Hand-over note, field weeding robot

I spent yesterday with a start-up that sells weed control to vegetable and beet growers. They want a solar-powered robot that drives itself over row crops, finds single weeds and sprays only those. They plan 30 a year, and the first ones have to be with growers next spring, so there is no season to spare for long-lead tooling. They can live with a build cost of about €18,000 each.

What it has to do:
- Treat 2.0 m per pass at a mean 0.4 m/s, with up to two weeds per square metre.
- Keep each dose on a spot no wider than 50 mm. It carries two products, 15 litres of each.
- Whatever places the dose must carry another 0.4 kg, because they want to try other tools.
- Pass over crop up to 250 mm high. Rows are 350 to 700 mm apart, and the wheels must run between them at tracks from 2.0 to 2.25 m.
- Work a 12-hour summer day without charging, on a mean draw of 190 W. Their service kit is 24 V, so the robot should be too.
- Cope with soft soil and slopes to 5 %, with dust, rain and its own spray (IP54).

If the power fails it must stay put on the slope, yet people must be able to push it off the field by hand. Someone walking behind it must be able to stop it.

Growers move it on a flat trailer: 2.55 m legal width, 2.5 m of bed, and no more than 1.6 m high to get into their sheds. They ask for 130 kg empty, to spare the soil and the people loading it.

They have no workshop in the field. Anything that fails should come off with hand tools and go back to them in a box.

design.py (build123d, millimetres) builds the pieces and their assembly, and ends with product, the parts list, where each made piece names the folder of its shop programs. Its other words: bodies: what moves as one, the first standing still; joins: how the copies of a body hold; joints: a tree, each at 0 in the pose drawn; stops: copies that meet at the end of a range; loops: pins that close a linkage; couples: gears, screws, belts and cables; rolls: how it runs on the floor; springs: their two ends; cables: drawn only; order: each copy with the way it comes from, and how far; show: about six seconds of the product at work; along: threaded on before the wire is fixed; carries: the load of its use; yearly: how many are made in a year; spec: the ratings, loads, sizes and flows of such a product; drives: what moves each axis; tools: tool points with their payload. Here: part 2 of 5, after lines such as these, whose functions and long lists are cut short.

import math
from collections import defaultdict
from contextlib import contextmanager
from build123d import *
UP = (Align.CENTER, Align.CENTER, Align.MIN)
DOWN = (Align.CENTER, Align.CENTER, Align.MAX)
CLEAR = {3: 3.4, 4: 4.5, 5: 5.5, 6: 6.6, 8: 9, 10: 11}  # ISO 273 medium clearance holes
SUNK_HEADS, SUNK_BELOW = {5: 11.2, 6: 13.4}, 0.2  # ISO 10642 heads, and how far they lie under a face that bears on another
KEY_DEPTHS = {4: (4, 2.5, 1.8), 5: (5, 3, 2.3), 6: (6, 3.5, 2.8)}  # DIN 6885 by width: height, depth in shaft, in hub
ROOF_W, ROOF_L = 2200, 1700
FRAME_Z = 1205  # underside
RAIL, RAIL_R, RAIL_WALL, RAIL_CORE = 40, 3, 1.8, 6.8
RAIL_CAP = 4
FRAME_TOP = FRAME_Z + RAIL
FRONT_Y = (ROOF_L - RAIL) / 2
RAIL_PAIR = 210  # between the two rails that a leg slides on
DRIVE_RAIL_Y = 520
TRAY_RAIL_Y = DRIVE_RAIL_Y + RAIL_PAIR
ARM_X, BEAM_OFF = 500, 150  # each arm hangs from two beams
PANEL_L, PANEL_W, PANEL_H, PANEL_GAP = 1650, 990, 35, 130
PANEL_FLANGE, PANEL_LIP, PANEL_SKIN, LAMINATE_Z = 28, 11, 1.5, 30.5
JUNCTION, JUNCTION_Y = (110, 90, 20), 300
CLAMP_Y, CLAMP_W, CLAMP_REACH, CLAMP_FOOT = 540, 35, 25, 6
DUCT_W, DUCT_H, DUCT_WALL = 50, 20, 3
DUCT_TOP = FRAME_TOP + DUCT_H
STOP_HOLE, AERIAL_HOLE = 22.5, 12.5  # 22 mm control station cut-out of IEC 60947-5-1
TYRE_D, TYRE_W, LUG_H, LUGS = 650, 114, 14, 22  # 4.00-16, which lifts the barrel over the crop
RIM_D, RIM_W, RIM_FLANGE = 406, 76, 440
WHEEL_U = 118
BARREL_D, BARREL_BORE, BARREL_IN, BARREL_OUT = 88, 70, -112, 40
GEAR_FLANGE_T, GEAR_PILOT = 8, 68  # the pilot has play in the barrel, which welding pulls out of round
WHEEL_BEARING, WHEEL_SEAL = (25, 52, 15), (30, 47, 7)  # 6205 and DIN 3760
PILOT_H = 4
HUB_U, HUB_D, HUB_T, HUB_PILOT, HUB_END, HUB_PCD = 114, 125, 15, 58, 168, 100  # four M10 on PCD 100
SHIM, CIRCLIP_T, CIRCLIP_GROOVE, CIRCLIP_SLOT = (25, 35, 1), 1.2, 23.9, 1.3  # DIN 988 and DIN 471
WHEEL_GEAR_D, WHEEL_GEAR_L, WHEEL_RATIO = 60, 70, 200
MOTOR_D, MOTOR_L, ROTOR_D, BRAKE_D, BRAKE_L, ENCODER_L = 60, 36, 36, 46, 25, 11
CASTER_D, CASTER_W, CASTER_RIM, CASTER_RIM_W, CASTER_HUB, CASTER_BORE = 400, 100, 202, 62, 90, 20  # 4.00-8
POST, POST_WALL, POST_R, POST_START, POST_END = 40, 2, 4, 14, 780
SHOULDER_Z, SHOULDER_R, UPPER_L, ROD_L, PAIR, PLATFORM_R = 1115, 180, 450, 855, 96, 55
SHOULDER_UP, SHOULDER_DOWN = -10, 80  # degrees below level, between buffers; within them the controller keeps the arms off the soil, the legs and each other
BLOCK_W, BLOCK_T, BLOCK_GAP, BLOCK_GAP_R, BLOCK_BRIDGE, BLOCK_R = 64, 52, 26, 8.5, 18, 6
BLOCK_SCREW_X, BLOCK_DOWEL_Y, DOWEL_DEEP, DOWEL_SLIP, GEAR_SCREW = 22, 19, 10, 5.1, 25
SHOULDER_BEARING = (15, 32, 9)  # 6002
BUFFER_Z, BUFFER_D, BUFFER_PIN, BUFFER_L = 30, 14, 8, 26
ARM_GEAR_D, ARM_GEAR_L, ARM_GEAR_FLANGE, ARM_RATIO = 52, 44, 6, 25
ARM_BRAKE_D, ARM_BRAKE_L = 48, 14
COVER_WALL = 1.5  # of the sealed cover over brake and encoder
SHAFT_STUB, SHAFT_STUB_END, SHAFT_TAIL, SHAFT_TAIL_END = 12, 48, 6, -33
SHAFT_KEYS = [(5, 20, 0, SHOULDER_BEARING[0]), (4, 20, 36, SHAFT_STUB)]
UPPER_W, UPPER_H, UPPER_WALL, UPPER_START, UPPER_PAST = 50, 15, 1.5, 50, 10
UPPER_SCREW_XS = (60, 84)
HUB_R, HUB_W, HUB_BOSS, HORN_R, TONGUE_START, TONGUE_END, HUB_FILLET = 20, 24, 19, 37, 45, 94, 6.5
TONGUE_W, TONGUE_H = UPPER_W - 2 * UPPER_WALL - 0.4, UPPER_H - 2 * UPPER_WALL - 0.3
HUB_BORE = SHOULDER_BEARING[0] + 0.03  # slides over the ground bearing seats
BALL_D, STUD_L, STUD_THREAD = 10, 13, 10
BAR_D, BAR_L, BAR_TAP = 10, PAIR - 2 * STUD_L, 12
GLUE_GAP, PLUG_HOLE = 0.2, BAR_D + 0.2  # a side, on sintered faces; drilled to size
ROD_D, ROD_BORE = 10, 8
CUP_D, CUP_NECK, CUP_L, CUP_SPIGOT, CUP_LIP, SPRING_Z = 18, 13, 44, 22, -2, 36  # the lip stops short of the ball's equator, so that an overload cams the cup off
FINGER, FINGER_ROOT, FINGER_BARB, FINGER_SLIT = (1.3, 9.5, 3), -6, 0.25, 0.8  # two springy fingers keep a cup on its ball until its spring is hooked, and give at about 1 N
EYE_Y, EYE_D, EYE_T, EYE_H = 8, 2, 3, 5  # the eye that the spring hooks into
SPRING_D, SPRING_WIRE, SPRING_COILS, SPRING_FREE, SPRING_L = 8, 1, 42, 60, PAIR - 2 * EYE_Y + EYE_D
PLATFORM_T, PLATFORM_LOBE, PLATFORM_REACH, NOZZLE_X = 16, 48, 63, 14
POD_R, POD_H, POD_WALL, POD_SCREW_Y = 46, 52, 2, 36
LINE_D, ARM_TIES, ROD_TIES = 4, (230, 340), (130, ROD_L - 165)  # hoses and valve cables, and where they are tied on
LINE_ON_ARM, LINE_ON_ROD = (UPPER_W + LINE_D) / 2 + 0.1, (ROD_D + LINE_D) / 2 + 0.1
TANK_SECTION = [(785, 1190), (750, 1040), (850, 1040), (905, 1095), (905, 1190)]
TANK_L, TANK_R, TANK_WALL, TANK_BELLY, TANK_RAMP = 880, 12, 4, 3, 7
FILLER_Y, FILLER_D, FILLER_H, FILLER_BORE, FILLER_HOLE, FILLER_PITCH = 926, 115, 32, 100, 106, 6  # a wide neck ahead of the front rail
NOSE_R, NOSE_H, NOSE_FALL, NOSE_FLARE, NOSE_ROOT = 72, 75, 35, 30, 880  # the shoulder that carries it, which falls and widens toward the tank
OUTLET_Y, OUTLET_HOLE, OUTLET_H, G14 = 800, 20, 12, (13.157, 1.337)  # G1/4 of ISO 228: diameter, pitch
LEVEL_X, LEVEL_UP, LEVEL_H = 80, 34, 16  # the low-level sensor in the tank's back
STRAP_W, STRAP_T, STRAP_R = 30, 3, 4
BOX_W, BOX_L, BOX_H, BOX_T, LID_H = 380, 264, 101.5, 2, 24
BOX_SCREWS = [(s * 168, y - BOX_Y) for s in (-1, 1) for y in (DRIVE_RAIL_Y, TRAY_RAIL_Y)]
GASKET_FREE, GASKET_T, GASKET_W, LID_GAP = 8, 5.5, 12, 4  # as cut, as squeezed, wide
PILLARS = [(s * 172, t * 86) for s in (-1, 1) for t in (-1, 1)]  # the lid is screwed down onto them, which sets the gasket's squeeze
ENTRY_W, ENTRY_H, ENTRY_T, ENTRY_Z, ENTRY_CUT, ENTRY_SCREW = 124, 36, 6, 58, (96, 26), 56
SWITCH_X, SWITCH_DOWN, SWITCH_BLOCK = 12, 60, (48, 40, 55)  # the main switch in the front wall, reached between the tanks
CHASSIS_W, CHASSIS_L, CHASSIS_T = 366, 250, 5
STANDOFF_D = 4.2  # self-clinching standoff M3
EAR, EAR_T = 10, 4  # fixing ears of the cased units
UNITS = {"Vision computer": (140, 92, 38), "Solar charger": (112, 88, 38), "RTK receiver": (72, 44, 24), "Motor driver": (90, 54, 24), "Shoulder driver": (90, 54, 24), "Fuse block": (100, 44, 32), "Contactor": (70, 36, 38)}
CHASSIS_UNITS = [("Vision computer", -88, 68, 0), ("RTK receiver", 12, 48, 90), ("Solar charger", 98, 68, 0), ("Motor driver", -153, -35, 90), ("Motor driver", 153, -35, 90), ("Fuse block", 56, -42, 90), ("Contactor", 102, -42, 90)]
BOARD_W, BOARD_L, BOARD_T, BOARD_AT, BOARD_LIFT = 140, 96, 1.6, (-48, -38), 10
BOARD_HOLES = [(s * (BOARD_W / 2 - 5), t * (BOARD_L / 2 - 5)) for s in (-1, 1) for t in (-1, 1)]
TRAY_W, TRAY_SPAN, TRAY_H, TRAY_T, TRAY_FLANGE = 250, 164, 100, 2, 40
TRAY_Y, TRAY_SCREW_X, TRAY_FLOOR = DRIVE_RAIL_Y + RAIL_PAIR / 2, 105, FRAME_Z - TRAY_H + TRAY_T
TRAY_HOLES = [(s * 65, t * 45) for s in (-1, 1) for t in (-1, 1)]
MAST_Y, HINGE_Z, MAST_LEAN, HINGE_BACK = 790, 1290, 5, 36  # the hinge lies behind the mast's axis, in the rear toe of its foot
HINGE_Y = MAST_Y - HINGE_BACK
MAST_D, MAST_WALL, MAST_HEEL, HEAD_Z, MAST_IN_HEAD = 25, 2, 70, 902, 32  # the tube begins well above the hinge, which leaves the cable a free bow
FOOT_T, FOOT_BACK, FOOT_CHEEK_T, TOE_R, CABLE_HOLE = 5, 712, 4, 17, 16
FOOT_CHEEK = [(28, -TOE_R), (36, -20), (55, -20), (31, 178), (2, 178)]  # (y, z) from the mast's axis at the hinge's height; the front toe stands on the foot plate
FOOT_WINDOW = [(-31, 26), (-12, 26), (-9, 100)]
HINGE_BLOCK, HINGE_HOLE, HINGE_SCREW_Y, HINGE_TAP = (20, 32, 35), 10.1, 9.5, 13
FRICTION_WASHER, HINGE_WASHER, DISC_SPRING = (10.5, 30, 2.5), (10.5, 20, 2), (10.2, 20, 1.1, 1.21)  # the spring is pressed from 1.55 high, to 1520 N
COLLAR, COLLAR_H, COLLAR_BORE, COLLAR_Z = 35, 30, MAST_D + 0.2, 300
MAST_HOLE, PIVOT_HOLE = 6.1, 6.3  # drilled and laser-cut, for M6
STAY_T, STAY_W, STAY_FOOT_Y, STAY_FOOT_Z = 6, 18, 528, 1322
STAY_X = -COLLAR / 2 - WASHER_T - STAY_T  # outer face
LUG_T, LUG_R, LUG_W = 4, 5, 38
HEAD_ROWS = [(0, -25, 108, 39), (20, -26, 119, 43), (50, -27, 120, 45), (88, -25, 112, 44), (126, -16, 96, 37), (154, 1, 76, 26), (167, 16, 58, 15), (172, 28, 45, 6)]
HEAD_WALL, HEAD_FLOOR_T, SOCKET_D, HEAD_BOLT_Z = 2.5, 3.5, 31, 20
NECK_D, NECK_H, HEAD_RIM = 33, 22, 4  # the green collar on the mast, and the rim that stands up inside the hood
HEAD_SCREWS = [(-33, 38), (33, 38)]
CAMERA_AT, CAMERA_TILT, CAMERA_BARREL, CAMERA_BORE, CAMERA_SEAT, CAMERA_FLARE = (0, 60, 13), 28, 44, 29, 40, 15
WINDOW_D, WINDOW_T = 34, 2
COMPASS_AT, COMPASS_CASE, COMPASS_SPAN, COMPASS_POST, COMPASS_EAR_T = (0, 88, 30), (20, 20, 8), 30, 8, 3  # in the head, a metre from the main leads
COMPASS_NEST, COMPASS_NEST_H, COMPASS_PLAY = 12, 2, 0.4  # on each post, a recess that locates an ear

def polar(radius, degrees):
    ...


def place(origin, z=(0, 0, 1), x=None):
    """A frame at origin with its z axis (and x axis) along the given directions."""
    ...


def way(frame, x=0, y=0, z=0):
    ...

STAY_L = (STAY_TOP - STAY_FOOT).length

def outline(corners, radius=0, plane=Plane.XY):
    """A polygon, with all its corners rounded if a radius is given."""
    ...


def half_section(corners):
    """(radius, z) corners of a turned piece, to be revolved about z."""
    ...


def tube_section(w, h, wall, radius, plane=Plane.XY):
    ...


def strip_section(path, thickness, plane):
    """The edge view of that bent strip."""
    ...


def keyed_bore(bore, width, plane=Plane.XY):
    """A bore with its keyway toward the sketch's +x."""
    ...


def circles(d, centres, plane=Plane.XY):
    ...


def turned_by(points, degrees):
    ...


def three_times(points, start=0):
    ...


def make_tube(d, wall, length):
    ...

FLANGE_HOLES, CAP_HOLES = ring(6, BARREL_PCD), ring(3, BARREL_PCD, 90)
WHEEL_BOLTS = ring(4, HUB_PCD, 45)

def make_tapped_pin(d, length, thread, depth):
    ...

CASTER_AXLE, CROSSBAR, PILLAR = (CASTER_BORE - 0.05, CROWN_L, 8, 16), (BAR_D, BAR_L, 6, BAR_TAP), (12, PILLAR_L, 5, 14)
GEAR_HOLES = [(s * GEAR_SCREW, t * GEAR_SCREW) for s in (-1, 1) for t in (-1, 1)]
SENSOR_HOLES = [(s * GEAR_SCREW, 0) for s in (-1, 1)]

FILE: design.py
def hub_sketch():
    """The hub's side view, x along the arm. Its two horns meet the buffer at the ends of the shoulder's range."""
    clear = math.degrees(math.asin(BUFFER_D / 2 / BUFFER_Z))
    front, rear = 90 + SHOULDER_UP - clear, 90 + SHOULDER_DOWN + clear
    neck = UPPER_H / 2 + 1
    corners = [(TONGUE_END, -TONGUE_H / 2, 1), (TONGUE_END, TONGUE_H / 2, 1), (UPPER_START - 1, TONGUE_H / 2, HUB_FILLET), (HORN_R - 3, neck + 3, HUB_FILLET), (*polar(HORN_R, front - 22), 3), (*polar(HORN_R, front), 1),
               (*polar(HUB_R - 2, front), HUB_FILLET), (*polar(HUB_R + 3, (front + rear) / 2 - 18), 10), (*polar(HUB_R + 3, (front + rear) / 2 + 18), 10), (*polar(HUB_R - 2, rear), HUB_FILLET), (*polar(HORN_R, rear), 1), (*polar(HORN_R, rear + 22), 3),
               (-8, -HUB_R, 10), (12, -HUB_R, 10), (UPPER_START - 1, -TONGUE_H / 2, HUB_FILLET)]
    with BuildSketch() as sketch:
        Polygon(*[c[:2] for c in corners], align=None)
        for x, y, radius in corners:
            fillet(sketch.vertices().sort_by_distance((x, y))[0], radius)
    return sketch.sketch


def make_arm_hub():
    """Along z. Narrow inside the clevis, as wide as the arm's bore at the tongue."""
    with BuildPart() as hub:
        extrude(hub_sketch(), TONGUE_W / 2, both=True)
        with Locations((TONGUE_START, 0, HUB_W / 2), (TONGUE_START, 0, -HUB_W / 2 - TONGUE_W)):
            Box(4 * HORN_R, 4 * HORN_R, TONGUE_W, align=(Align.MAX, Align.CENTER, Align.MIN), mode=Mode.SUBTRACT)
        Cylinder(HUB_BOSS / 2, BLOCK_GAP - 0.1)  # bosses against the bearings' inner rings
        extrude(keyed_bore(HUB_BORE, SHAFT_KEYS[0][0]), BLOCK_GAP, both=True, mode=Mode.SUBTRACT)
        with Locations(*[place((x, TONGUE_H / 2, 0), (0, 1, 0)) for x in UPPER_SCREW_XS]):
            Hole(CLEAR[5] / 2, TONGUE_H)
        with Locations(place((0, -HUB_R, 0), (0, -1, 0))):
            Hole(2.5, HUB_R)  # set screw
    return hub.part


def make_upper_arm():
    """Along x from the shoulder's axis."""
    with BuildPart() as arm:
        extrude(tube_section(UPPER_W, UPPER_H, UPPER_WALL, 0, Plane.YZ.offset(UPPER_START)), UPPER_L + UPPER_PAST - UPPER_START)
        extrude(circles(CLEAR[5], [(x, 0) for x in UPPER_SCREW_XS]), UPPER_H, both=True, mode=Mode.SUBTRACT)
        extrude(circles(BAR_D + 0.1, [(UPPER_L, 0)], Plane.XZ), UPPER_W, both=True, mode=Mode.SUBTRACT)
    return arm.part


def make_elbow_plug():
    """Fills the arm's end round the crossbar; its origin is on the bar's axis."""
    with BuildPart() as plug:
        with Locations((UPPER_PAST, 0, 0)):
            Box(3 * UPPER_PAST, TONGUE_W, UPPER_H - 2 * UPPER_WALL - 2 * GLUE_GAP, align=(Align.MAX, Align.CENTER, Align.CENTER))
            Box(4, UPPER_W, UPPER_H, align=(Align.MIN, Align.CENTER, Align.CENTER))
        fillet(plug.faces().sort_by(Axis.X)[-1].edges(), 3)
        Cylinder(PLUG_HOLE / 2, UPPER_W, rotation=(90, 0, 0), mode=Mode.SUBTRACT)
    return plug.part


def make_crossbar():
    return make_tapped_pin(*CROSSBAR)


def make_rod_cup():
    """A socket, open toward +y, that the spring holds on its ball and that lets go in a collision; the spigot runs up z into the rod."""
    neck, spigot, finger = CUP_NECK / 2, ROD_BORE / 2 - GLUE_GAP, BALL_D / 2 - FINGER_BARB
    with BuildPart() as cup:
        Sphere(CUP_D / 2)
        revolve(half_section([(0, 0), (CUP_D / 2, 0), (neck, SPRING_Z - 4), (neck, SPRING_Z + 4), (ROD_D / 2, CUP_L),
                              (spigot, CUP_L), (spigot, CUP_L + CUP_SPIGOT - 1), (spigot - 0.6, CUP_L + CUP_SPIGOT), (0, CUP_L + CUP_SPIGOT)]), Axis.Z)
        extrude(outline([(CUP_LIP, -CUP_D), (CUP_D, -CUP_D), (CUP_D, 40), (4, 16), (CUP_LIP, 6)], plane=Plane.YZ), CUP_D, both=True, mode=Mode.SUBTRACT)
        with Locations(Pos(finger, FINGER_ROOT), Pos(-finger, FINGER_ROOT) * Rot(Y=180)):
            with Locations((-FINGER_SLIT, 0, 0)):
                Box(CUP_D, CUP_D, FINGER[2] + 2 * FINGER_SLIT, align=(Align.MIN, Align.MIN, Align.CENTER), mode=Mode.SUBTRACT)
            Box(*FINGER, align=(Align.MIN, Align.MIN, Align.CENTER))
        Sphere(BALL_D / 2 + 0.1, rotation=(90, 0, 0), mode=Mode.SUBTRACT)
        with BuildSketch(Plane.YZ):
            SlotCenterPoint((EYE_Y / 2, SPRING_Z), (EYE_Y, SPRING_Z), EYE_H)
            add(circles(EYE_D, [(EYE_Y, SPRING_Z)]), mode=Mode.SUBTRACT)
        extrude(amount=EYE_T / 2, both=True)
    return cup.part


def make_rod_spring():
    return make_tube(SPRING_D, SPRING_WIRE, SPRING_L)


NOZZLES = [(s * NOZZLE_X, 0) for s in (-1, 1)]
POD_SCREWS = [(0, s * POD_SCREW_Y) for s in (-1, 1)]


def make_platform():
    """Three crossbars are bonded in its lobes; each valve's outlet passes through it, and its nozzle screws on as the nut."""
    with BuildPart() as platform:
        extrude(outline(three_times([(PLATFORM_REACH, -PLATFORM_LOBE / 2), (PLATFORM_REACH, PLATFORM_LOBE / 2)]), 4), PLATFORM_T / 2, both=True)
        fillet(platform.faces().filter_by(Axis.Z).edges(), 2)
        with PolarLocations(PLATFORM_R, 3):
            Cylinder(BAR_D / 2 + GLUE_GAP, BAR_L + 10, rotation=(90, 0, 0), mode=Mode.SUBTRACT)
        extrude(circles(8.4, NOZZLES), PLATFORM_T, both=True, mode=Mode.SUBTRACT)
        extrude(circles(CLEAR[3], POD_SCREWS), PLATFORM_T, both=True, mode=Mode.SUBTRACT)
        extrude(circles(7, POD_SCREWS, Plane.XY.offset(PLATFORM_T / 2 - 3)), -PLATFORM_T, mode=Mode.SUBTRACT)
    return platform.part


def pod_section(wall):
    with BuildSketch(Plane.XZ) as sketch:
        Polygon((0, 0), (POD_R - wall, 0), (POD_R - 6 - wall, POD_H - wall), (0, POD_H - wall), align=None)
        fillet(sketch.vertices().sort_by_distance((POD_R, POD_H))[0], 16 - wall)
    return sketch.sketch


def make_valve_hood():
    with BuildPart() as hood:
        revolve(pod_section(0), Axis.Z)
        revolve(pod_section(POD_WALL), Axis.Z, mode=Mode.SUBTRACT)
        with PolarLocations(POD_R - POD_WALL + 0.3, 2, 90):
            Box(13, 9, 10, align=(Align.MAX, Align.CENTER, Align.MIN))  # screw bosses
        extrude(circles(2.3, POD_SCREWS), 10, mode=Mode.SUBTRACT)
        extrude(circles(9, [*NOZZLES, (0, 12)], Plane.XY.offset(POD_H)), -2 * POD_WALL, mode=Mode.SUBTRACT)  # two hoses and the valves' cable
    return hood.part


# ================================================================ Tanks, trays, control box
def tank_sketch(x, wall):
    with BuildSketch(Plane.YZ.offset(x)) as sketch:
        add(outline(TANK_SECTION, TANK_R))
        if wall:
            offset(amount=-wall)
    return sketch.sketch


def tank_nose(wall):
    """The shoulder in front of the roof."""
    r = NOSE_R - wall
    with BuildPart() as nose:
        with BuildSketch(Plane.XY.offset(TANK_TOP - wall)):
            x, y = polar(r, NOSE_FLARE)
            root = x + (FILLER_Y + y - NOSE_ROOT) * math.tan(math.radians(NOSE_FLARE))
            with BuildLine():
                Polyline((-x, FILLER_Y + y), (-root, NOSE_ROOT), (root, NOSE_ROOT), (x, FILLER_Y + y))
                RadiusArc((x, FILLER_Y + y), (-x, FILLER_Y + y), -r)
            make_face()
        extrude(amount=-2 * NOSE_H)
        split(bisect_by=Plane(Pos(0, FILLER_Y, TANK_TOP - NOSE_H) * Rot(X=NOSE_FALL)).offset(wall))
        fillet([e for e in nose.edges().filter_by(Axis.Z, reverse=True) if e.center().Y > NOSE_ROOT + 1 and abs((e % 0.5).Z) < 0.99], TANK_R - wall)
    return nose.part


def tank_body(wall=0):
    """The middle swells between the two straps, so that the tank can't slide along."""
    half = [(BEAM_OFF - STRAP_W / 2 - TANK_RAMP, wall - TANK_BELLY), (BEAM_OFF - STRAP_W / 2, wall), (TANK_L / 2 - wall, wall)]
    with BuildPart() as body:
        loft([tank_sketch(-x, inset) for x, inset in reversed(half)] + [tank_sketch(x, inset) for x, inset in half], ruled=True)
        fillet(body.faces().filter_by(Axis.X).edges(), TANK_R - 2 - wall)
        add(tank_nose(wall))
    return body.part


TANK_TOP, TANK_FLOOR = TANK_SECTION[0][1] + TANK_BELLY, TANK_SECTION[1][1] - TANK_BELLY
TANK_BACK = (Vector(0, *TANK_SECTION[0]) - Vector(0, *TANK_SECTION[1])).normalized()
# The holes of the outlet and the level sensor, z out of the tank
TANK_PORTS = [place((0, OUTLET_Y, TANK_FLOOR), (0, 0, -1)), place(Vector(LEVEL_X, *TANK_SECTION[1]) + TANK_BACK * LEVEL_UP, (0, -TANK_BACK.Z, TANK_BACK.Y)) * Pos(0, 0, TANK_BELLY)]


def make_tank():
    """15 litres and room for air. Drawn at its y and z on the robot."""
    with BuildPart() as tank:
        add(tank_body())
        add(tank_body(TANK_WALL), mode=Mode.SUBTRACT)
        with Locations((0, FILLER_Y, TANK_TOP)):
            Hole(FILLER_HOLE / 2, 2 * TANK_WALL)
        with Locations(*TANK_PORTS):
            Hole(OUTLET_HOLE / 2, 2 * TANK_WALL)
    return tank.part


def strap_path():
    """From under the tray rail, round the tank, and up the front rail's face: the middle of the band."""
    corners = [Vector(*c) for c in TANK_SECTION]
    edges = [(b - a).normalized() for a, b in zip(corners, corners[1:] + corners[:1])]
    out = [Vector(e.Y, -e.X) for e in edges]
    around = [corners[k] + (out[k - 1] + out[k]) * (STRAP_T / 2 / (1 + out[k - 1].dot(out[k]))) for k in range(1, len(corners))]
    under = FRAME_Z - STRAP_T / 2
    back = corners[1].X + TANK_R / math.tan(math.radians((-edges[0]).get_angle(edges[1]) / 2)) - TANK_R - STRAP_T / 2  # plumb behind the tank's rounded heel
    around[0] = Vector(back, around[0].Y)
    face = FRONT_Y + RAIL / 2 + STRAP_T / 2
    return [(TRAY_RAIL_Y - STRAP_W / 2, under), (back, under, STRAP_R), *[(c.X, c.Y, TANK_R) for c in around], (face, around[-1].Y, STRAP_R), (face, FRAME_TOP - 4)]


def make_tank_strap():
    with BuildPart() as strap:
        extrude(strip_section(strap_path(), STRAP_T, Plane.YZ), STRAP_W / 2, both=True)
        with Locations((0, TRAY_RAIL_Y, FRAME_Z), place((0, FRONT_Y + RAIL / 2 + STRAP_T, FRAME_Z + RAIL / 2), (0, 1, 0))):
            Hole(CLEAR[8] / 2, 2 * STRAP_T)
    return strap.part


TRAY_HALF = [((TRAY_SPAN + TRAY_T) / 2, TRAY_T / 2 - TRAY_H, TRAY_T), ((TRAY_SPAN + TRAY_T) / 2, -TRAY_T / 2, TRAY_T), (TRAY_SPAN / 2 + TRAY_FLANGE, -TRAY_T / 2)]
TRAY_PATH = [(-c[0], *c[1:]) for c in reversed(TRAY_HALF)] + TRAY_HALF
TRAY_SCREWS = [(s * TRAY_SCREW_X, t * RAIL_PAIR / 2) for s in (-1, 1) for t in (-1, 1)]


def make_tray():
    """A hat section under two rails: one holds the battery, one the pumps."""
    with BuildPart() as tray:
        extrude(strip_section(TRAY_PATH, TRAY_T, Plane.YZ), TRAY_W / 2, both=True)
        extrude(circles(CLEAR[8], TRAY_SCREWS), -TRAY_T, mode=Mode.SUBTRACT)
        extrude(circles(CLEAR[5], TRAY_HOLES, Plane.XY.offset(-TRAY_H)), TRAY_T, mode=Mode.SUBTRACT)
    return tray.part


CORNER_GAP = 0.3


def pan(width, length, height, t):
    """A four-sided pan with its floor's outside on z = 0; the inside radius is one thickness."""
    with BuildPart() as part:
        for a, b, across in ((width, length, Plane.XZ), (length, width, Plane.YZ)):
            wall = (a - t) / 2
            extrude(strip_section([(-wall, height), (-wall, t / 2, t), (wall, t / 2, t), (wall, height)], t, across), b / 2 - 2 * t, both=True)
            with BuildSketch(across):  # above the bends the walls run on into the corners
                with Locations((-wall, 2 * t), (wall, 2 * t)):
                    Rectangle(t, height - 2 * t, align=(Align.CENTER, Align.MIN))
            extrude(amount=b / 2 - t - CORNER_GAP, both=True)
    return part.part


CLINCH_HOLE = 5.4  # for M4 self-clinching nuts
# The box's walls, in the pan's own coordinates (it hangs upside down, turned about y): z out of the wall, x along it
BOX_WALLS = [place((0, -BOX_L / 2, 0), (0, -1, 0), (1, 0, 0)), place((BOX_W / 2, 0, 0), (1, 0, 0), (0, 1, 0)), place((-BOX_W / 2, 0, 0), (-1, 0, 0), (0, -1, 0))]
ENTRY_SIDES = ("rear", "left", "right")
ENTRY_HOLES = [(s * ENTRY_SCREW, ENTRY_Z) for s in (-1, 1)]
SWITCH_SEAT = place((-SWITCH_X, BOX_L / 2, SWITCH_DOWN), (0, 1, 0), (1, 0, 0))


def make_control_box():
    with BuildPart() as box:
        add(pan(BOX_W, BOX_L, BOX_H, BOX_T))
        extrude(circles(CLEAR[8], BOX_SCREWS), BOX_T, mode=Mode.SUBTRACT)
        for wall in BOX_WALLS:
            with BuildSketch(Plane(wall)):
                with Locations((0, ENTRY_Z)):
                    RectangleRounded(*ENTRY_CUT, 3)
                add(circles(CLINCH_HOLE, ENTRY_HOLES))
            extrude(amount=-BOX_T, mode=Mode.SUBTRACT)
        with Locations(SWITCH_SEAT):
            Hole(STOP_HOLE / 2, BOX_T)
    return box.part


def make_corner_seal():
    """Sealant that closes the relief and the seam in one corner of the box, drawn from that corner's outside."""
    reach = 2 * BOX_T + 1
    with BuildPart() as bead:
        Box(reach, reach, BOX_H, align=(Align.MAX, Align.MAX, Align.MIN))
        fillet([e for e in bead.edges() if sum(abs(c) < 0.01 for c in e.center()) == 2], 2 * BOX_T)
        with Locations((-BOX_W / 2, -BOX_L / 2, 0)):
            add(pan(BOX_W, BOX_L, BOX_H, BOX_T), mode=Mode.SUBTRACT)
    return bead.part


LID_W, LID_L = BOX_W + 2 * (LID_GAP + BOX_T), BOX_L + 2 * (LID_GAP + BOX_T)
LID_DROP = BOX_H + GASKET_T + BOX_T


def make_box_lid():
    """Its corners stay open, so that rain drains from outside the gasket."""
    with BuildPart() as lid:
        add(pan(LID_W, LID_L, LID_H, BOX_T))
        extrude(circles(CLEAR[5], PILLARS), BOX_T, mode=Mode.SUBTRACT)
    return lid.part


def make_lid_pillar():
    return make_tapped_pin(*PILLAR)


def gasket_sketch():
    with BuildSketch() as sketch:
        width, length = LID_W - 4 * BOX_T, LID_L - 4 * BOX_T  # the flat of the lid's floor
        RectangleRounded(width, length, 2)
        RectangleRounded(width - 2 * GASKET_W, length - 2 * GASKET_W, 2, mode=Mode.SUBTRACT)
    return sketch.sketch


def make_lid_gasket():
    """Closed-cell foam, which the box's rim squeezes."""
    with BuildPart() as gasket:
        extrude(gasket_sketch(), GASKET_FREE)
    return gasket.part


def ear_holes(name):
    return [(s * (UNITS[name][0] - EAR) / 2, 0) for s in (-1, 1)]


CHASSIS_UNIT_HOLES = [(x + a, y + b) for name, x, y, turn in CHASSIS_UNITS for a, b in turned_by(ear_holes(name), turn)]
CHASSIS_BOARD_HOLES = [(BOARD_AT[0] + x, BOARD_AT[1] + y) for x, y in BOARD_HOLES]


def chassis_sketch():
    with BuildSketch() as sketch:
        RectangleRounded(CHASSIS_W, CHASSIS_L, 6)
        add(circles(CLEAR[8], BOX_SCREWS), mode=Mode.SUBTRACT)
    return sketch.sketch


def make_chassis_plate():
    """The electrics hang under it, and their heat goes through it into the rails."""
    with BuildPart() as plate:
        extrude(chassis_sketch(), CHASSIS_T)
        extrude(circles(4, CHASSIS_UNIT_HOLES), CHASSIS_T, mode=Mode.SUBTRACT)
        extrude(circles(STANDOFF_D, CHASSIS_BOARD_HOLES), CHASSIS_T, mode=Mode.SUBTRACT)
        with Locations(*[(x, y, CHASSIS_T) for x, y in PILLARS]):
            CounterSinkHole(CLEAR[5] / 2, SUNK_HEADS[5] / 2, counter_sink_angle=90)
    return plate.part


def make_controller_board():
    """The real-time board: CAN to the eight drivers, and outputs for valves, pumps, wheel brakes and contactor."""
    with BuildPart() as board:
        with BuildSketch():
            Rectangle(BOARD_W, BOARD_L)
            add(circles(3.2, BOARD_HOLES), mode=Mode.SUBTRACT)
        extrude(amount=BOARD_T)
    return board.part


# ================================================================ Mast
HINGE_SCREWS = [(0, HINGE_Y + s * HINGE_SCREW_Y) for s in (-1, 1)]
HINGE_UP = HINGE_Z - DUCT_TOP - FOOT_T


def foot_sketch():
    with BuildSketch() as sketch:
        with Locations((0, (FOOT_BACK + ROOF_L / 2) / 2)):
            RectangleRounded(DUCT_W, ROOF_L / 2 - FOOT_BACK, 4)
        add(circles(CLEAR[8], [(0, TRAY_RAIL_Y), (0, FRONT_Y)]), mode=Mode.SUBTRACT)
        add(circles(CABLE_HOLE, [(0, MAST_Y)]), mode=Mode.SUBTRACT)
    return sketch.sketch


def make_mast_foot():
    with BuildPart() as foot:
        extrude(foot_sketch(), FOOT_T)
        with Locations(*[place((x, y, 0), (0, 0, -1)) for x, y in HINGE_SCREWS]):
            CounterSinkHole(CLEAR[5] / 2, SUNK_HEADS[5] / 2 + SUNK_BELOW, counter_sink_angle=90)
    return foot.part


def make_hinge_block():
    """Stands on the foot plate between the mast's cheeks."""
    with BuildPart() as block:
        Box(*HINGE_BLOCK, align=UP)
        extrude(circles(HINGE_HOLE, [(0, HINGE_UP)], Plane.YZ), HINGE_BLOCK[0], both=True, mode=Mode.SUBTRACT)
        extrude(circles(5, [(x, y - HINGE_Y) for x, y in HINGE_SCREWS]), HINGE_TAP, mode=Mode.SUBTRACT)
    return block.part


def foot_cheek_sketch():
    toe = Vector(-HINGE_BACK, 0)
    to_top = Vector(*FOOT_CHEEK[-1]) - toe
    back = toe + Vector(*polar(TOE_R, math.degrees(math.atan2(to_top.Y, to_top.X) + math.acos(TOE_R / to_top.length))))
    with BuildSketch() as sketch:
        with BuildLine():
            Polyline(toe + (0, -TOE_R), *FOOT_CHEEK, back)
            RadiusArc(back, toe + (0, -TOE_R), -TOE_R)
        make_face()
        fillet(sketch.vertices().group_by(Axis.Y)[-1], 8)
        add(outline(FOOT_WINDOW, 3), mode=Mode.SUBTRACT)
    return sketch.sketch


def make_mast_cheek():
    """Two are welded to the tube's sides as its widened foot, and drilled in line."""
    with BuildPart() as cheek:
        extrude(foot_cheek_sketch(), FOOT_CHEEK_T)
        extrude(circles(HINGE_HOLE, [(-HINGE_BACK, 0)]), FOOT_CHEEK_T, mode=Mode.SUBTRACT)
    return cheek.part


MAST_HOLES = (COLLAR_Z, HEAD_Z + HEAD_BOLT_Z)


def make_mast():
    """Up z from the hinge's height; the camera's and the compass's cables run inside, either side of the cross bolts."""
    with BuildPart() as mast:
        with Locations((0, 0, MAST_HEEL)):
            add(make_tube(MAST_D, MAST_WALL, HEAD_Z + MAST_IN_HEAD - MAST_HEEL))
        extrude(circles(MAST_HOLE, [(0, z) for z in MAST_HOLES], Plane.YZ), MAST_D, both=True, mode=Mode.SUBTRACT)
    return mast.part


def make_mast_collar():
    with BuildPart() as collar:
        Box(COLLAR, COLLAR, COLLAR_H)
        Hole(COLLAR_BORE / 2)
        extrude(circles(MAST_HOLE, [(0, 0)], Plane.YZ), COLLAR, both=True, mode=Mode.SUBTRACT)
    return collar.part


def stay_sketch():
    with BuildSketch() as sketch:
        SlotCenterPoint((STAY_L / 2, 0), (0, 0), STAY_W)
        add(circles(PIVOT_HOLE, [(0, 0), (STAY_L, 0)]), mode=Mode.SUBTRACT)
    return sketch.sketch


def make_stay():
    with BuildPart() as stay:
        extrude(stay_sketch(), STAY_T)
    return stay.part


LUG_X = STAY_X - 0.2 - LUG_T / 2
LUG_PATH = [(DUCT_W / 2, LUG_T / 2), (LUG_X, LUG_T / 2, LUG_R), (LUG_X, STAY_FOOT_Z - DUCT_TOP + 12)]


def make_stay_lug():
    """An angle on the duct, drawn from its screw."""
    with BuildPart() as lug:
        extrude(strip_section(LUG_PATH, LUG_T, Plane.XZ), LUG_W / 2, both=True)
        Hole(CLEAR[8] / 2, LUG_T)
        extrude(circles(PIVOT_HOLE, [(STAY_FOOT_Y - DRIVE_RAIL_Y, STAY_FOOT_Z - DUCT_TOP)], Plane.YZ), -DUCT_W, mode=Mode.SUBTRACT)
    return lug.part


def head_section(row, wall=0):
    z, back, front, half = row
    with BuildSketch(Plane.XY.offset(z)) as sketch:
        with Locations((0, (back + front) / 2)):
            Ellipse(half - wall, (front - back) / 2 - wall)
    return sketch.sketch


def head_body(wall=0):
    rows = HEAD_ROWS[:-1] if wall else HEAD_ROWS
    with BuildPart() as body:
        loft([head_section(row, wall * (1 + (row[0] > 150))) for row in rows])
    return body.part


def make_camera_hood():
    with BuildPart() as hood:
        add(head_body())
        add(head_body(HEAD_WALL), mode=Mode.SUBTRACT)
        extrude(circles(11, HEAD_SCREWS), 10)
        extrude(circles(2.3, HEAD_SCREWS), 10, mode=Mode.SUBTRACT)
    return hood.part


CAMERA = Pos(CAMERA_AT) * Rot(X=CAMERA_TILT)  # on the window's outer face; the lens looks down its -z, forward of the roof
CAMERA_SCREWS = [(s * 18, 0) for s in (-1, 1)]
COMPASS, COMPASS_SCREWS = Pos(COMPASS_AT), [(s * COMPASS_SPAN / 2, 0) for s in (-1, 1)]


def make_camera_floor():
    """Closes the hood from below, with a neck that is bonded on the mast, a slanted, flared barrel for the camera and its window, and two posts for the compass."""
    seat, mouth = WINDOW_D / 2 + 0.2, WINDOW_D / 2 + CAMERA_SEAT * math.tan(math.radians(CAMERA_FLARE))
    barrel = [(0, -CAMERA_SEAT), (mouth + HEAD_WALL, -CAMERA_SEAT), (CAMERA_BARREL / 2, -8), (CAMERA_BARREL / 2, CAMERA_SEAT), (0, CAMERA_SEAT)]
    view = [(0, -CAMERA_SEAT), (mouth, -CAMERA_SEAT), (seat, 0), (seat, WINDOW_T), (CAMERA_BORE / 2, WINDOW_T), (CAMERA_BORE / 2, CAMERA_SEAT), (0, CAMERA_SEAT)]
    lens = Axis(CAMERA_AT, way(CAMERA, z=1))
    with BuildPart() as floor:
        revolve(outline(barrel, plane=Plane(CAMERA * Rot(X=90))), lens)
        split(bisect_by=Plane.XY)
        extrude(head_section(HEAD_ROWS[0]), -HEAD_FLOOR_T)
        with BuildSketch():  # the rim, on which the hood is bedded in silicone
            add(head_section(HEAD_ROWS[0], HEAD_WALL + 0.3))
            add(head_section(HEAD_ROWS[0], HEAD_WALL + 1.8), mode=Mode.SUBTRACT)
            add(circles(12, HEAD_SCREWS), mode=Mode.SUBTRACT)
        extrude(amount=HEAD_RIM)
        Cylinder(SOCKET_D / 2, MAST_IN_HEAD + 3, align=UP)
        revolve(half_section([(0, -NECK_H), (NECK_D / 2 - 1.5, -NECK_H), (NECK_D / 2, 1.5 - NECK_H), (NECK_D / 2, -HEAD_FLOOR_T - 5), (NECK_D / 2 + 4, -HEAD_FLOOR_T), (0, -HEAD_FLOOR_T)]), Axis.Z)
        extrude(circles(COMPASS_POST, COMPASS_SCREWS, Plane(COMPASS)), -COMPASS_AT[2])
        extrude(circles(COMPASS_NEST, COMPASS_SCREWS, Plane(COMPASS)), COMPASS_NEST_H, both=True)
        with BuildSketch(Plane(COMPASS)):
            SlotCenterToCenter(COMPASS_SPAN, COMPASS_POST + COMPASS_PLAY)
        extrude(amount=COMPASS_NEST_H, taper=-10, mode=Mode.SUBTRACT)
        extrude(circles(2.3, COMPASS_SCREWS, Plane(COMPASS)), -10, mode=Mode.SUBTRACT)
        revolve(outline(view, plane=Plane(CAMERA * Rot(X=90))), lens, mode=Mode.SUBTRACT)
        extrude(circles(2.3, CAMERA_SCREWS, Plane(CAMERA).offset(CAMERA_SEAT)), -10, mode=Mode.SUBTRACT)
        with Locations((0, 0, MAST_IN_HEAD)):
            Cylinder(MAST_D / 2 + 0.25, MAST_IN_HEAD + NECK_H, align=DOWN, mode=Mode.SUBTRACT)
        extrude(circles(MAST_D - 2 * MAST_WALL, [(0, 0)]), 2 * MAST_IN_HEAD, mode=Mode.SUBTRACT)
        extrude(circles(PIVOT_HOLE, [(0, HEAD_BOLT_Z)], Plane.YZ), SOCKET_D, both=True, mode=Mode.SUBTRACT)
        extrude(circles(CLEAR[3], HEAD_SCREWS), -HEAD_FLOOR_T, mode=Mode.SUBTRACT)
    return floor.part


# ================================================================ Bought parts, drawn simply to their sizes
CAP_HEADS = {5: (8.5, 4), 8: (13, 6), 10: (16, 8)}  # ISO 4762: head, key
BUTTON_HEADS = {3: (5.7, 1.65, 2), 4: (7.6, 2.2, 2.5), 5: (9.5, 2.75, 3), 6: (10.5, 3.3, 4), 8: (14, 4.4, 5)}  # ISO 7380: head, height, key
LOCK_NUTS = {5: (8, 4.7, 6.2), 6: (10, 5.2, 7), 8: (13, 6.8, 9.2), 10: (16, 8.4, 11.4)}  # ISO 7040: flats, hexagon, height


def hexagon(flats, z):
    with BuildSketch(Plane.XY.offset(z)) as sketch:
        RegularPolygon(flats / 2, 6, major_radius=False)
    return sketch.sketch


def shank(d, length):
    return [(0, -length), (d / 2 - 0.1 * d, -length), (d / 2, 0.1 * d - length), (d / 2, 0)]


def make_cap_screw(d, length):
    head, key = CAP_HEADS[d]
    with BuildPart() as screw:
        revolve(half_section([*shank(d, length), (head / 2, 0), (head / 2, 0.9 * d), (head / 2 - 0.1 * d, d), (0, d)]), Axis.Z)
        extrude(hexagon(key, d), -0.55 * d, mode=Mode.SUBTRACT)
    return screw.part


def make_button_screw(d, length):
    head, high, key = BUTTON_HEADS[d]
    with BuildPart() as screw:
        with BuildSketch(Plane.XZ):
            with BuildLine():
                Polyline((0.62 * key, high), (0, high), *shank(d, length), (head / 2, 0), (head / 2, 0.15 * high))
                ThreePointArc((head / 2, 0.15 * high), (0.38 * head, 0.66 * high), (0.62 * key, high))
            make_face()
        revolve(axis=Axis.Z)
        extrude(hexagon(key, high), -0.6 * high, mode=Mode.SUBTRACT)
    return screw.part


def make_sunk_screw(d, length):
    with BuildPart() as screw:
        revolve(half_section([*shank(d, length)[:-1], (d / 2, (d - SUNK_HEADS[d]) / 2), (SUNK_HEADS[d] / 2, 0), (0, 0)]), Axis.Z)
        extrude(hexagon(BUTTON_HEADS[d][2], 0), -0.45 * d, mode=Mode.SUBTRACT)
    return screw.part


def make_wheel_bolt():
    with BuildPart() as bolt:
        revolve(half_section([*shank(10, 16), (0, 0)]), Axis.Z)
        extrude(hexagon(16, 0), 6.4)
    return bolt.part


def make_set_screw():
    with BuildPart() as screw:
        revolve(half_section([*shank(5, 10), (0, 0)]), Axis.Z)
        extrude(hexagon(2.5, 0), -3, mode=Mode.SUBTRACT)
    return screw.part


def make_tapping_screw():
    with BuildPart() as screw:
        revolve(half_section([(0, -9.5), (0.3, -9.5), (1.45, -7.2), (1.45, 0), (2.75, 0), (2.75, 1.4), (1.8, 2.4), (0, 2.4)]), Axis.Z)
    return screw.part


def make_lock_nut(d):
    flats, body, high = LOCK_NUTS[d]
    with BuildPart() as nut:
        extrude(hexagon(flats, 0), body)
        Cylinder(0.46 * flats, high, align=UP)
        Hole(d / 2)
    return nut.part


def make_aerial_nut():
    with BuildPart() as nut:
        extrude(hexagon(18, 0), 6)
        Hole(6)
    return nut.part


def make_clinch_nut():
    with BuildPart() as nut:
        Cylinder(3.95, 2, align=UP)
        Cylinder(CLINCH_HOLE / 2, 0.9, align=DOWN)
        Hole(2)
    return nut.part


def make_washer(bore, d, thickness):
    return make_tube(d, (d - bore) / 2, thickness)


def make_disc_spring():
    """As fitted."""
    bore, d, thick, high = DISC_SPRING
    with BuildPart() as spring:
        revolve(half_section([(d / 2, 0), (d / 2, thick), (bore / 2, high), (bore / 2, high - thick)]), Axis.Z)
    return spring.part


def make_circlip():
    r, lug = CIRCLIP_GROOVE / 2, 4.4
    with BuildPart() as clip:
        with BuildSketch():
            with Locations((0, 0.6)):
                Circle(r + 2.4)
            with Locations((0, -0.6 * r)):
                Rectangle(12.2, r, align=(Align.CENTER, Align.MAX))
            Circle(r + lug, mode=Mode.INTERSECT)
            Circle(r, mode=Mode.SUBTRACT)
            Rectangle(4.2, 2 * r, align=(Align.CENTER, Align.MAX), mode=Mode.SUBTRACT)
            add(circles(2, [(s * 4.1, -r - 1.8) for s in (-1, 1)]), mode=Mode.SUBTRACT)  # for the pliers
        extrude(amount=CIRCLIP_T)
    return clip.part


def make_breather():
    """Lets air in and out, and condensate out, through a sintered insert."""
    with BuildPart() as plug:
        revolve(half_section([*shank(8, 8), (0, 0)]), Axis.Z)
        extrude(hexagon(12, 0), 6)
        Hole(1.5)
    return plug.part


def make_dowel(d, length):
    with BuildPart() as dowel:
        Cylinder(d / 2, length, align=UP)
        chamfer(dowel.edges().filter_by(GeomType.CIRCLE), 0.1 * d)
    return dowel.part

def make_key(width, length):
    with BuildPart() as key:
        with BuildSketch():
            SlotOverall(length, width)
        extrude(amount=KEY_DEPTHS[width][0])
    return key.part


def make_slot_nut():
    with BuildPart() as nut:
        half = [(3.9, 1.2), (3.9, 0), (6.75, 0), (6.75, -4), (4.35, -6.4)]
        extrude(outline(half + [(-y, z) for y, z in reversed(half)], plane=Plane.YZ.offset(-8)), 22, dir=(1, 0, 0))
        with Locations((11.65, 0, -5.95)):
            Sphere(1.75)  # the sprung ball
        Hole(4)
    return nut.part


def make_standoff():
    return make_washer(3, STANDOFF_D, CHASSIS_T + BOARD_LIFT)


def race(size):
    return size[0] + 0.32 * (size[1] - size[0])


def make_inner_ring(size):
    return make_washer(size[0], race(size), size[2])


def make_outer_ring(size):
    """With the balls, cage and seals."""
    bore, d, width = size
    near, rim = race(size) / 2 + 0.05, d / 2 - 0.16 * (d - bore)
    with BuildPart() as outer:
        revolve(half_section([(near, 0.3), (rim, 0.3), (rim, 0), (d / 2, 0), (d / 2, width), (rim, width), (rim, width - 0.3), (near, width - 0.3)]), Axis.Z)
    return outer.part


def make_shaft_seal():
    shaft, d, w = WHEEL_SEAL
    r, h = shaft / 2, (d - shaft) / 2
    case = [(0.93, 0), (1, 0.1), (1, 0.9), (0.93, 1), (0.76, 1), (0.72, 0.95), (0.72, 0.28)]
    lip = [(0.3, 0.28), (0.25, 0.42), (0.3, 0.56), (0.4, 0.66), (0.36, 0.88), (0.23, 0.95), (0, 0.72), (0.2, 0.28), (0, 0.1), (0.22, 0)]
    with BuildPart() as seal:
        revolve(half_section([*[(r + a * h, b * w) for a, b in case], *[(r + a * w, b * w) for a, b in lip]]), Axis.Z)
    return seal.part


def make_o_ring(bore, cord):
    with BuildPart() as seal:
        Torus((bore + cord) / 2, cord / 2)
    return seal.part


TIE_W, TIE_T, TIE_HEAD = 3.6, 1.2, (6.4, 4.6, 6.2)


def make_cable_tie(on_arm):
    """Drawn closed round an upper arm or a rod, which runs along z, and the line on its +y side."""
    with BuildSketch() as bundle:
        if on_arm:
            Rectangle(UPPER_H, UPPER_W)
        else:
            Circle(ROD_D / 2)
        with Locations((0, LINE_ON_ARM if on_arm else LINE_ON_ROD)):
            Circle(LINE_D / 2)
        make_hull()
    with BuildPart() as tie:
        with BuildSketch():
            offset(bundle.sketch, TIE_T)
            add(bundle.sketch, mode=Mode.SUBTRACT)
        extrude(amount=TIE_W / 2, both=True)
        with Locations((0, -(UPPER_W if on_arm else ROD_D) / 2 - 0.2, 0)):
            Box(*TIE_HEAD, align=(Align.CENTER, Align.MAX, Align.CENTER))
    return tie.part


def make_rail_cap():
    with BuildPart() as cap:
        with BuildSketch():
            RectangleRounded(RAIL, RAIL, RAIL_R)
        extrude(amount=RAIL_CAP)
        chamfer(cap.faces().sort_by(Axis.Z)[-1].edges(), 1)
        Cylinder(RAIL_CORE / 2 + 0.04, 8, align=DOWN)  # over its ribs
    return cap.part


def make_leg_plug():
    with BuildPart() as plug:
        with BuildSketch():
            RectangleRounded(POST, POST, POST_R)
        extrude(amount=5)
        fillet(plug.faces().sort_by(Axis.Z)[-1].edges(), 2)
        extrude(tube_section(POST - 2 * POST_WALL, POST - 2 * POST_WALL, 1.6, POST_R - POST_WALL), -13)
    return plug.part


def make_panel_clamp():
    """Drawn from its screw. It stands on its heel, so that the screw presses the lip onto the panel's frame toward +x."""
    edge = CLAMP_REACH - 0.3
    with BuildPart() as clamp:
        extrude(outline([(-11, 0), (-7, 0), (-7, 0.5), (edge, 0.5), (edge, PANEL_H), (edge + 8, PANEL_H), (edge + 8, PANEL_H + 3), (edge - 4, PANEL_H + 3), (edge - 4, CLAMP_FOOT), (-11, CLAMP_FOOT)], plane=Plane.XZ), CLAMP_W / 2, both=True)
        Hole(CLEAR[8] / 2, CLAMP_FOOT)
    return clamp.part


def make_solar_panel():
    """A light laminate in a hollow frame, with the junction box on its back."""
    with BuildPart() as panel:
        Box(PANEL_W, PANEL_L, PANEL_H, align=UP)
        Box(PANEL_W - 2 * PANEL_FLANGE, PANEL_L - 2 * PANEL_FLANGE, PANEL_SKIN, align=UP, mode=Mode.SUBTRACT)
        with Locations((0, 0, PANEL_SKIN)):
            Box(PANEL_W - 2 * PANEL_SKIN, PANEL_L - 2 * PANEL_SKIN, LAMINATE_Z - PANEL_SKIN, align=UP, mode=Mode.SUBTRACT)
        with Locations((0, 0, PANEL_H)):
            Box(PANEL_W - 2 * PANEL_LIP, PANEL_L - 2 * PANEL_LIP, PANEL_SKIN, align=DOWN, mode=Mode.SUBTRACT)
        with Locations((0, JUNCTION_Y, LAMINATE_Z)):
            Box(*JUNCTION, align=DOWN)
    return panel.part


# ---- Wheels
def tyre_section(diameter, width, bead, between, thick):
    """A hollow carcass about z = 0, seated on a rim `between` wide."""
    middle, tall = (diameter + bead) / 4, (diameter - bead) / 4
    corner = 0.94 * min(tall, width / 2)
    with BuildSketch(Plane.XZ) as sketch:
        with Locations((middle, 0)):
            RectangleRounded(2 * tall, width, corner)
            RectangleRounded(2 * (tall - thick), width - 1.4 * thick, corner - thick, mode=Mode.SUBTRACT)
        with Locations((bead / 2 + 14, 0)):
            Rectangle(28, between + 14)  # the beads
            Rectangle(30, between - 26, mode=Mode.SUBTRACT)
        with Locations((bead / 2, between), (bead / 2, -between)):
            Rectangle(36, between, mode=Mode.SUBTRACT)  # room for the rim's flanges
    return sketch.sketch


def make_drive_tyre():
    """Chevron lugs, staggered from side to side."""
    r, half = TYRE_D / 2, TYRE_W / 2
    with BuildPart() as lugs:
        for side in (-1, 1):
            with BuildSketch(*[Plane(Rot(Z=360 * (k + (side > 0) / 2) / LUGS) * place((r - 55, 0, 0), (1, 0, 0), (0, 1, 0))) for k in range(LUGS)]):
                Polygon((22, -6 * side), (40, -6 * side), (-12, (half + 2) * side), (-32, (half + 2) * side), align=None)
            extrude(amount=60)
        revolve(half_section([(r - 50, -half + 7), (r - 42, -half), (r - 16, -half + 3), (r - 6, -half + 14), (r, -12), (r, 12), (r - 6, half - 14), (r - 16, half - 3), (r - 42, half), (r - 50, half - 7), (r - 32, half - 16), (r - 18, 0), (r - 32, 16 - half)]), Axis.Z, mode=Mode.INTERSECT)
    with BuildPart() as tyre:
        revolve(tyre_section(TYRE_D - 2 * LUG_H, TYRE_W - 4, RIM_D, RIM_W, 9), Axis.Z)
        add(lugs.part)
    return tyre.part


def make_drive_rim():
    """A pressed steel wheel about the tyre's middle, with its dish toward +z."""
    r, half, face = RIM_D / 2, RIM_W / 2, HUB_U + HUB_T - WHEEL_U
    band = [(RIM_FLANGE / 2, half + 6), (RIM_FLANGE / 2 - 3, half), (r, half), (r, half - 16), (r - 12, half - 22)]
    lining = [(RIM_FLANGE / 2 - 2, half + 7), (RIM_FLANGE / 2 - 4.5, half + 2), (r - 2, half + 2), (r - 2, half - 15), (r - 14, half - 21)]
    with BuildPart() as rim:
        revolve(half_section(band + [(a, -b) for a, b in reversed(band)] + [(a, -b) for a, b in lining] + lining[::-1]), Axis.Z)
        dish = [(HUB_PILOT / 2, face), (68, face), (78, face + 8), (88, face + 8), (r - 13, 2)]
        revolve(half_section(dish + [(a, b + 3) for a, b in reversed(dish)]), Axis.Z)
        with BuildSketch(Plane.XY.offset(face + 3)):
            with PolarLocations(HUB_PCD / 2, 4):
                SlotOverall(32, 14, rotation=90)  # pressed beads between the bolts
        extrude(amount=3, taper=40)
        extrude(circles(CLEAR[10], WHEEL_BOLTS), half, mode=Mode.SUBTRACT)
        with Locations(place((r - 8, 0, half - 18), (-1, 0, 1))):
            Cylinder(4, 26, align=UP)  # valve
    return rim.part


def make_caster_tyre():
    with BuildPart() as tyre:
        revolve(tyre_section(CASTER_D, CASTER_W, CASTER_RIM, CASTER_RIM_W, 7), Axis.Z)
        with BuildSketch(Plane.XZ):
            with Locations((CASTER_D / 2 - CASTER_W / 2, 0)):
                with PolarLocations(CASTER_W / 2, 6, -35, 84):
                    Rectangle(5, 2.5)  # ribbed tread
        revolve(axis=Axis.Z, mode=Mode.SUBTRACT)
    return tyre.part


def make_caster_rim():
    r, half = CASTER_RIM / 2, CASTER_RIM_W / 2
    side = [(r, half), (r + 15, half), (r + 15, half + 3), (r - 3, half + 3), (r - 3, 14), (r - 22, 12), (r - 30, 2), (26, 2), (26, CASTER_HUB / 2 - 1), (23.5, CASTER_HUB / 2 - 1), (23.5, CASTER_HUB / 2 - 15), (21.5, CASTER_HUB / 2 - 15)]
    with BuildPart() as rim:
        revolve(half_section(side + [(a, -b) for a, b in reversed(side)]), Axis.Z)
        with BuildSketch():
            with PolarLocations(50, 4, 45):
                RegularPolygon(7.5, 6)  # the bolts of the rim's two halves
        extrude(amount=9, both=True)
        rib = outline([(25, -22), (r - 2, -half + 8), (r - 2, half - 8), (25, 22)], plane=Plane.XZ)
        for k in range(8):  # spokes pressed into both halves
            extrude(Rot(Z=45 * k + 22.5) * rib, 4, both=True)
        with Locations((r - 12, 0, 10)):
            Cylinder(4, 24, align=UP)  # valve
    return rim.part


def make_caster_bearings():
    """Two bearings and their spacer tube as one lump that turns with the wheel, though the inner rings stand still."""
    with BuildPart() as bearings:
        Cylinder(CASTER_BORE / 2 + 2.5, CASTER_HUB)
        with Locations((0, 0, CASTER_HUB / 2 - 8), (0, 0, 8 - CASTER_HUB / 2)):
            Cylinder(23.5, 14)
        Hole(CASTER_BORE / 2)
    return bearings.part


def gear_room(d, length):
    """The room of the hollow output and the planet stages."""
    return [(0, PILOT_H), (0.3 * d - 3, PILOT_H), (0.3 * d - 3, -8), (d / 2 - 4, -8), (d / 2 - 4, 4 - length), (6, 4 - length), (6, -length), (0, -length)]


def make_wheel_gearbox():
    with BuildPart() as case:
        Cylinder(WHEEL_GEAR_D / 2, WHEEL_GEAR_L, align=DOWN)
        Cylinder(BARREL_D / 2, GEAR_FLANGE_T, align=DOWN)
        Cylinder(GEAR_PILOT / 2, GEAR_FLANGE_T + PILOT_H, align=DOWN)
        add(make_washer(44, WHEEL_BEARING[1] - 0.04, PILOT_H))
        revolve(half_section(gear_room(WHEEL_GEAR_D, WHEEL_GEAR_L)), Axis.Z, mode=Mode.SUBTRACT)
        extrude(circles(CLEAR[5], FLANGE_HOLES), -GEAR_FLANGE_T, mode=Mode.SUBTRACT)
    return case.part


def make_shoulder_gearbox():
    with BuildPart() as case:
        with BuildSketch():
            RectangleRounded(BLOCK_W, BLOCK_W, BLOCK_R)
            add(circles(CLEAR[5], GEAR_HOLES), mode=Mode.SUBTRACT)
        extrude(amount=-ARM_GEAR_FLANGE)
        Cylinder(ARM_GEAR_D / 2, ARM_GEAR_L, align=DOWN)
        add(make_washer(27, SHOULDER_BEARING[1] - 0.04, PILOT_H - 0.1))
        revolve(half_section(gear_room(ARM_GEAR_D, ARM_GEAR_L)), Axis.Z, mode=Mode.SUBTRACT)
    return case.part


def make_gear_output(d, length, bore, key, deep):
    """The planet carrier with its keyed hollow output; the stages are one lump."""
    with BuildPart() as output:
        revolve(half_section([(0, 0), (0.3 * d - 3.05, 0), (0.3 * d - 3.05, -8.1), (d / 2 - 4.1, -8.1), (d / 2 - 4.1, 4.1 - length), (4.1, 4.1 - length), (4.1, 15 - length), (0, 15 - length)]), Axis.Z)
        extrude(keyed_bore(bore, key), -deep, mode=Mode.SUBTRACT)
    return output.part


def make_motor_stator():
    with BuildPart() as stator:
        Cylinder(MOTOR_D / 2, MOTOR_L, align=DOWN)
        chamfer(stator.edges().filter_by(GeomType.CIRCLE), 1.5)
        with Locations((0, 0, -MOTOR_L / 2)):
            Cylinder(ROTOR_D / 2 + 0.5, MOTOR_L - 12, mode=Mode.SUBTRACT)
        Hole(4.05)
    return stator.part


def make_motor_rotor(tail):
    """Magnets on a shaft whose front end is the first sun wheel."""
    with BuildPart() as rotor:
        with Locations((0, 0, -MOTOR_L / 2)):
            Cylinder(ROTOR_D / 2, MOTOR_L - 12.2)
        with Locations((0, 0, 14)):
            Cylinder(4, 14 + MOTOR_L + tail, align=DOWN)
    return rotor.part


def make_brake_body(d, length):
    with BuildPart() as brake:
        Cylinder(d / 2, length, align=DOWN)
        Cylinder(17, 4.2, align=DOWN, mode=Mode.SUBTRACT)
        Hole(4.5)
    return brake.part


def make_brake_disc():
    return make_washer(8, 33, 4)


def make_motor_encoder():
    with BuildPart() as encoder:
        Cylinder(15, ENCODER_L, align=DOWN)
        Cylinder(4.5, ENCODER_L - 3, align=DOWN, mode=Mode.SUBTRACT)
    return encoder.part


MOTOR_SOCKET, MOTOR_SOCKET_Y, MOTOR_PLUG_L = (20, 7, 9), 20, 8


def make_wheel_encoder():
    """With the keyed socket of the whole gear motor on its +y side, facing the barrel's cap."""
    with BuildPart() as encoder:
        add(make_motor_encoder())
        with Locations((0, MOTOR_SOCKET_Y - 1, 0)):
            Box(MOTOR_SOCKET[0] + 4, MOTOR_SOCKET[1] + 6, ENCODER_L, align=DOWN)
        with Locations((0, MOTOR_SOCKET_Y, -ENCODER_L)):
            Box(*MOTOR_SOCKET, align=UP, mode=Mode.SUBTRACT)
    return encoder.part


def make_harness_plug():
    """The barrel's cap keeps it in."""
    with BuildPart() as plug:
        Box(*[size - 0.1 for size in MOTOR_SOCKET], align=UP)
        Box(MOTOR_SOCKET[0] + 2, MOTOR_SOCKET[1] + 2, MOTOR_PLUG_L, align=DOWN)
    return plug.part


def make_motor_cover():
    """Seals a shoulder's brake and encoder against the motor's back."""
    inside = [(ARM_BRAKE_D / 2, 0), (ARM_BRAKE_D / 2, -ARM_BRAKE_L), (15, -ARM_BRAKE_L), (15, -ARM_BRAKE_L - ENCODER_L), (0, -ARM_BRAKE_L - ENCODER_L)]
    with BuildPart() as cover:
        revolve(half_section(inside + [(r + COVER_WALL * (r > 0), z - COVER_WALL * (z < 0)) for r, z in reversed(inside)]), Axis.Z)
    return cover.part


def make_output_encoder():
    """Its pilot closes the far end of the block's bore."""
    with BuildPart() as encoder:
        with BuildSketch():
            SlotCenterToCenter(2 * GEAR_SCREW, 13)
            add(circles(CLEAR[5], SENSOR_HOLES), mode=Mode.SUBTRACT)
        extrude(amount=4)
        Cylinder(18, 16, align=UP)
        with Locations((0, 0, 0.1 - PILOT_H)):
            add(make_washer(27, SHOULDER_BEARING[1] - 0.04, PILOT_H - 0.1))
        Cylinder(6.5, 8, align=UP, mode=Mode.SUBTRACT)
    return encoder.part


def make_encoder_magnet():
    return make_washer(SHAFT_TAIL, 12, 7)


def make_buffer():
    return make_washer(BUFFER_PIN, BUFFER_D, BUFFER_L)


# ---- Arm and spray parts
def make_ball_stud():
    with BuildPart() as stud:
        revolve(half_section([*shank(6, STUD_THREAD), (3.2, 3), (2.5, 6), (2.5, STUD_L), (0, STUD_L)]), Axis.Z)
        extrude(hexagon(8, 0), 3)
        with Locations((0, 0, STUD_L)):
            Sphere(BALL_D / 2)
    return stud.part


def make_rod():
    return make_washer(ROD_BORE, ROD_D, ROD_L - 2 * CUP_L)


VALVE_H, NOZZLE_L, NOZZLE_GRIP, NOZZLE_TAP = 58, 30, 9, 11
SPIGOT_D, SPIGOT_L, NOZZLE_BORE, NOZZLE_GROOVE = 5.4, 9, 5.6, (4, 6, 1.4)  # an O-ring 4 x 1 seals sideways in a plain bore; its groove's floor, middle and width
VALVE_STUD = PLATFORM_T + NOZZLE_GRIP


def make_spray_valve():
    floor, middle, width = NOZZLE_GROOVE
    tip = -VALVE_STUD - SPIGOT_L
    with BuildPart() as valve:
        revolve(half_section([(1, tip), (SPIGOT_D / 2, tip), (SPIGOT_D / 2, -VALVE_STUD), (4, -VALVE_STUD), (4, 0), (9.5, 0), (9.5, 40), (3.5, 40), (3.5, VALVE_H - 6), (2, VALVE_H - 6), (2, VALVE_H), (1, VALVE_H)]), Axis.Z)
        with Locations((0, 0, -VALVE_STUD - middle - width / 2)):
            add(make_washer(floor, 8, width), mode=Mode.SUBTRACT)
    return valve.part


def make_nozzle():
    deep = NOZZLE_GRIP + SPIGOT_L + 1
    with BuildPart() as nozzle:
        extrude(hexagon(13, 0), 8)
        revolve(half_section([(0, 0), (6, 0), (6, 21), (2, NOZZLE_L), (0, NOZZLE_L)]), Axis.Z)
        revolve(half_section([(0, 0), (4, 0), (4, NOZZLE_TAP), (NOZZLE_BORE / 2 + 0.4, NOZZLE_TAP), (NOZZLE_BORE / 2, NOZZLE_TAP + 1.2), (NOZZLE_BORE / 2, deep), (1, deep),
                              (1, NOZZLE_L - 4), (0.3, NOZZLE_L - 3), (0.3, NOZZLE_L), (0, NOZZLE_L)]), Axis.Z, mode=Mode.SUBTRACT)
    return nozzle.part


SIEVE_RIM, SIEVE_DEEP, CAP_DEEP = 2, 65, 22


def make_filler_neck():
    bore, thread, flange = FILLER_BORE / 2, FILLER_D / 2, NOSE_R - TANK_R
    with BuildPart() as neck:
        revolve(half_section([(bore, -TANK_WALL), (FILLER_HOLE / 2, -TANK_WALL), (FILLER_HOLE / 2, 0), (flange, 0), (flange, 4), (thread, 4), (thread, FILLER_H - 2), (thread - 2, FILLER_H),
                              (bore, FILLER_H), (bore, FILLER_H - 3), (bore + 2.5, FILLER_H - 6), (bore + 2.5, 6), (bore, 3)]), Axis.Z)
    return neck.part


def make_filler_sieve():
    """A basket that hangs in the neck by its rim; the mesh in its windows is left out."""
    r = FILLER_BORE / 2 - 0.5
    with BuildPart() as sieve:
        revolve(half_section([(0, -SIEVE_DEEP), (r - 6, -SIEVE_DEEP), (r, 0), (r + 5, 0), (r + 5, SIEVE_RIM), (r - 1.5, SIEVE_RIM), (r - 7.5, 1.5 - SIEVE_DEEP), (0, 1.5 - SIEVE_DEEP)]), Axis.Z)
        with Locations((0, 0, 6 - SIEVE_DEEP)):
            with PolarLocations(r - 4, 8):
                Box(20, 24, SIEVE_DEEP - 20, align=UP, mode=Mode.SUBTRACT)
    return sieve.part


def make_filler_cap():
    r = FILLER_D / 2 + 5
    with BuildPart() as cap:
        Cylinder(r, CAP_DEEP + 3, align=UP)
        fillet(cap.edges().sort_by(Axis.Z)[-1], 3)
        with PolarLocations(r + 3, 18):
            Cylinder(5, CAP_DEEP + 3, align=UP, mode=Mode.SUBTRACT)
        Cylinder(FILLER_D / 2, CAP_DEEP, align=UP, mode=Mode.SUBTRACT)
        Hole(0.75)  # vent
    return cap.part


def make_tank_outlet():
    """A tapped boss that ends flush with the tank's floor, so that all the liquid runs out."""
    with BuildPart() as outlet:
        revolve(half_section([(G14[0] / 2, -OUTLET_H), (11, -OUTLET_H), (11, -3), (15, -3), (15, 0), (OUTLET_HOLE / 2, 0), (OUTLET_HOLE / 2, TANK_WALL), (5, TANK_WALL), (5, -2), (G14[0] / 2, -2)]), Axis.Z)
    return outlet.part


COCK_DROP, COCK_W, COCK_PORT, COCK_BORE, COCK_BALL, PIPE_THREAD = 18, 26, 21, 7, 18, 9
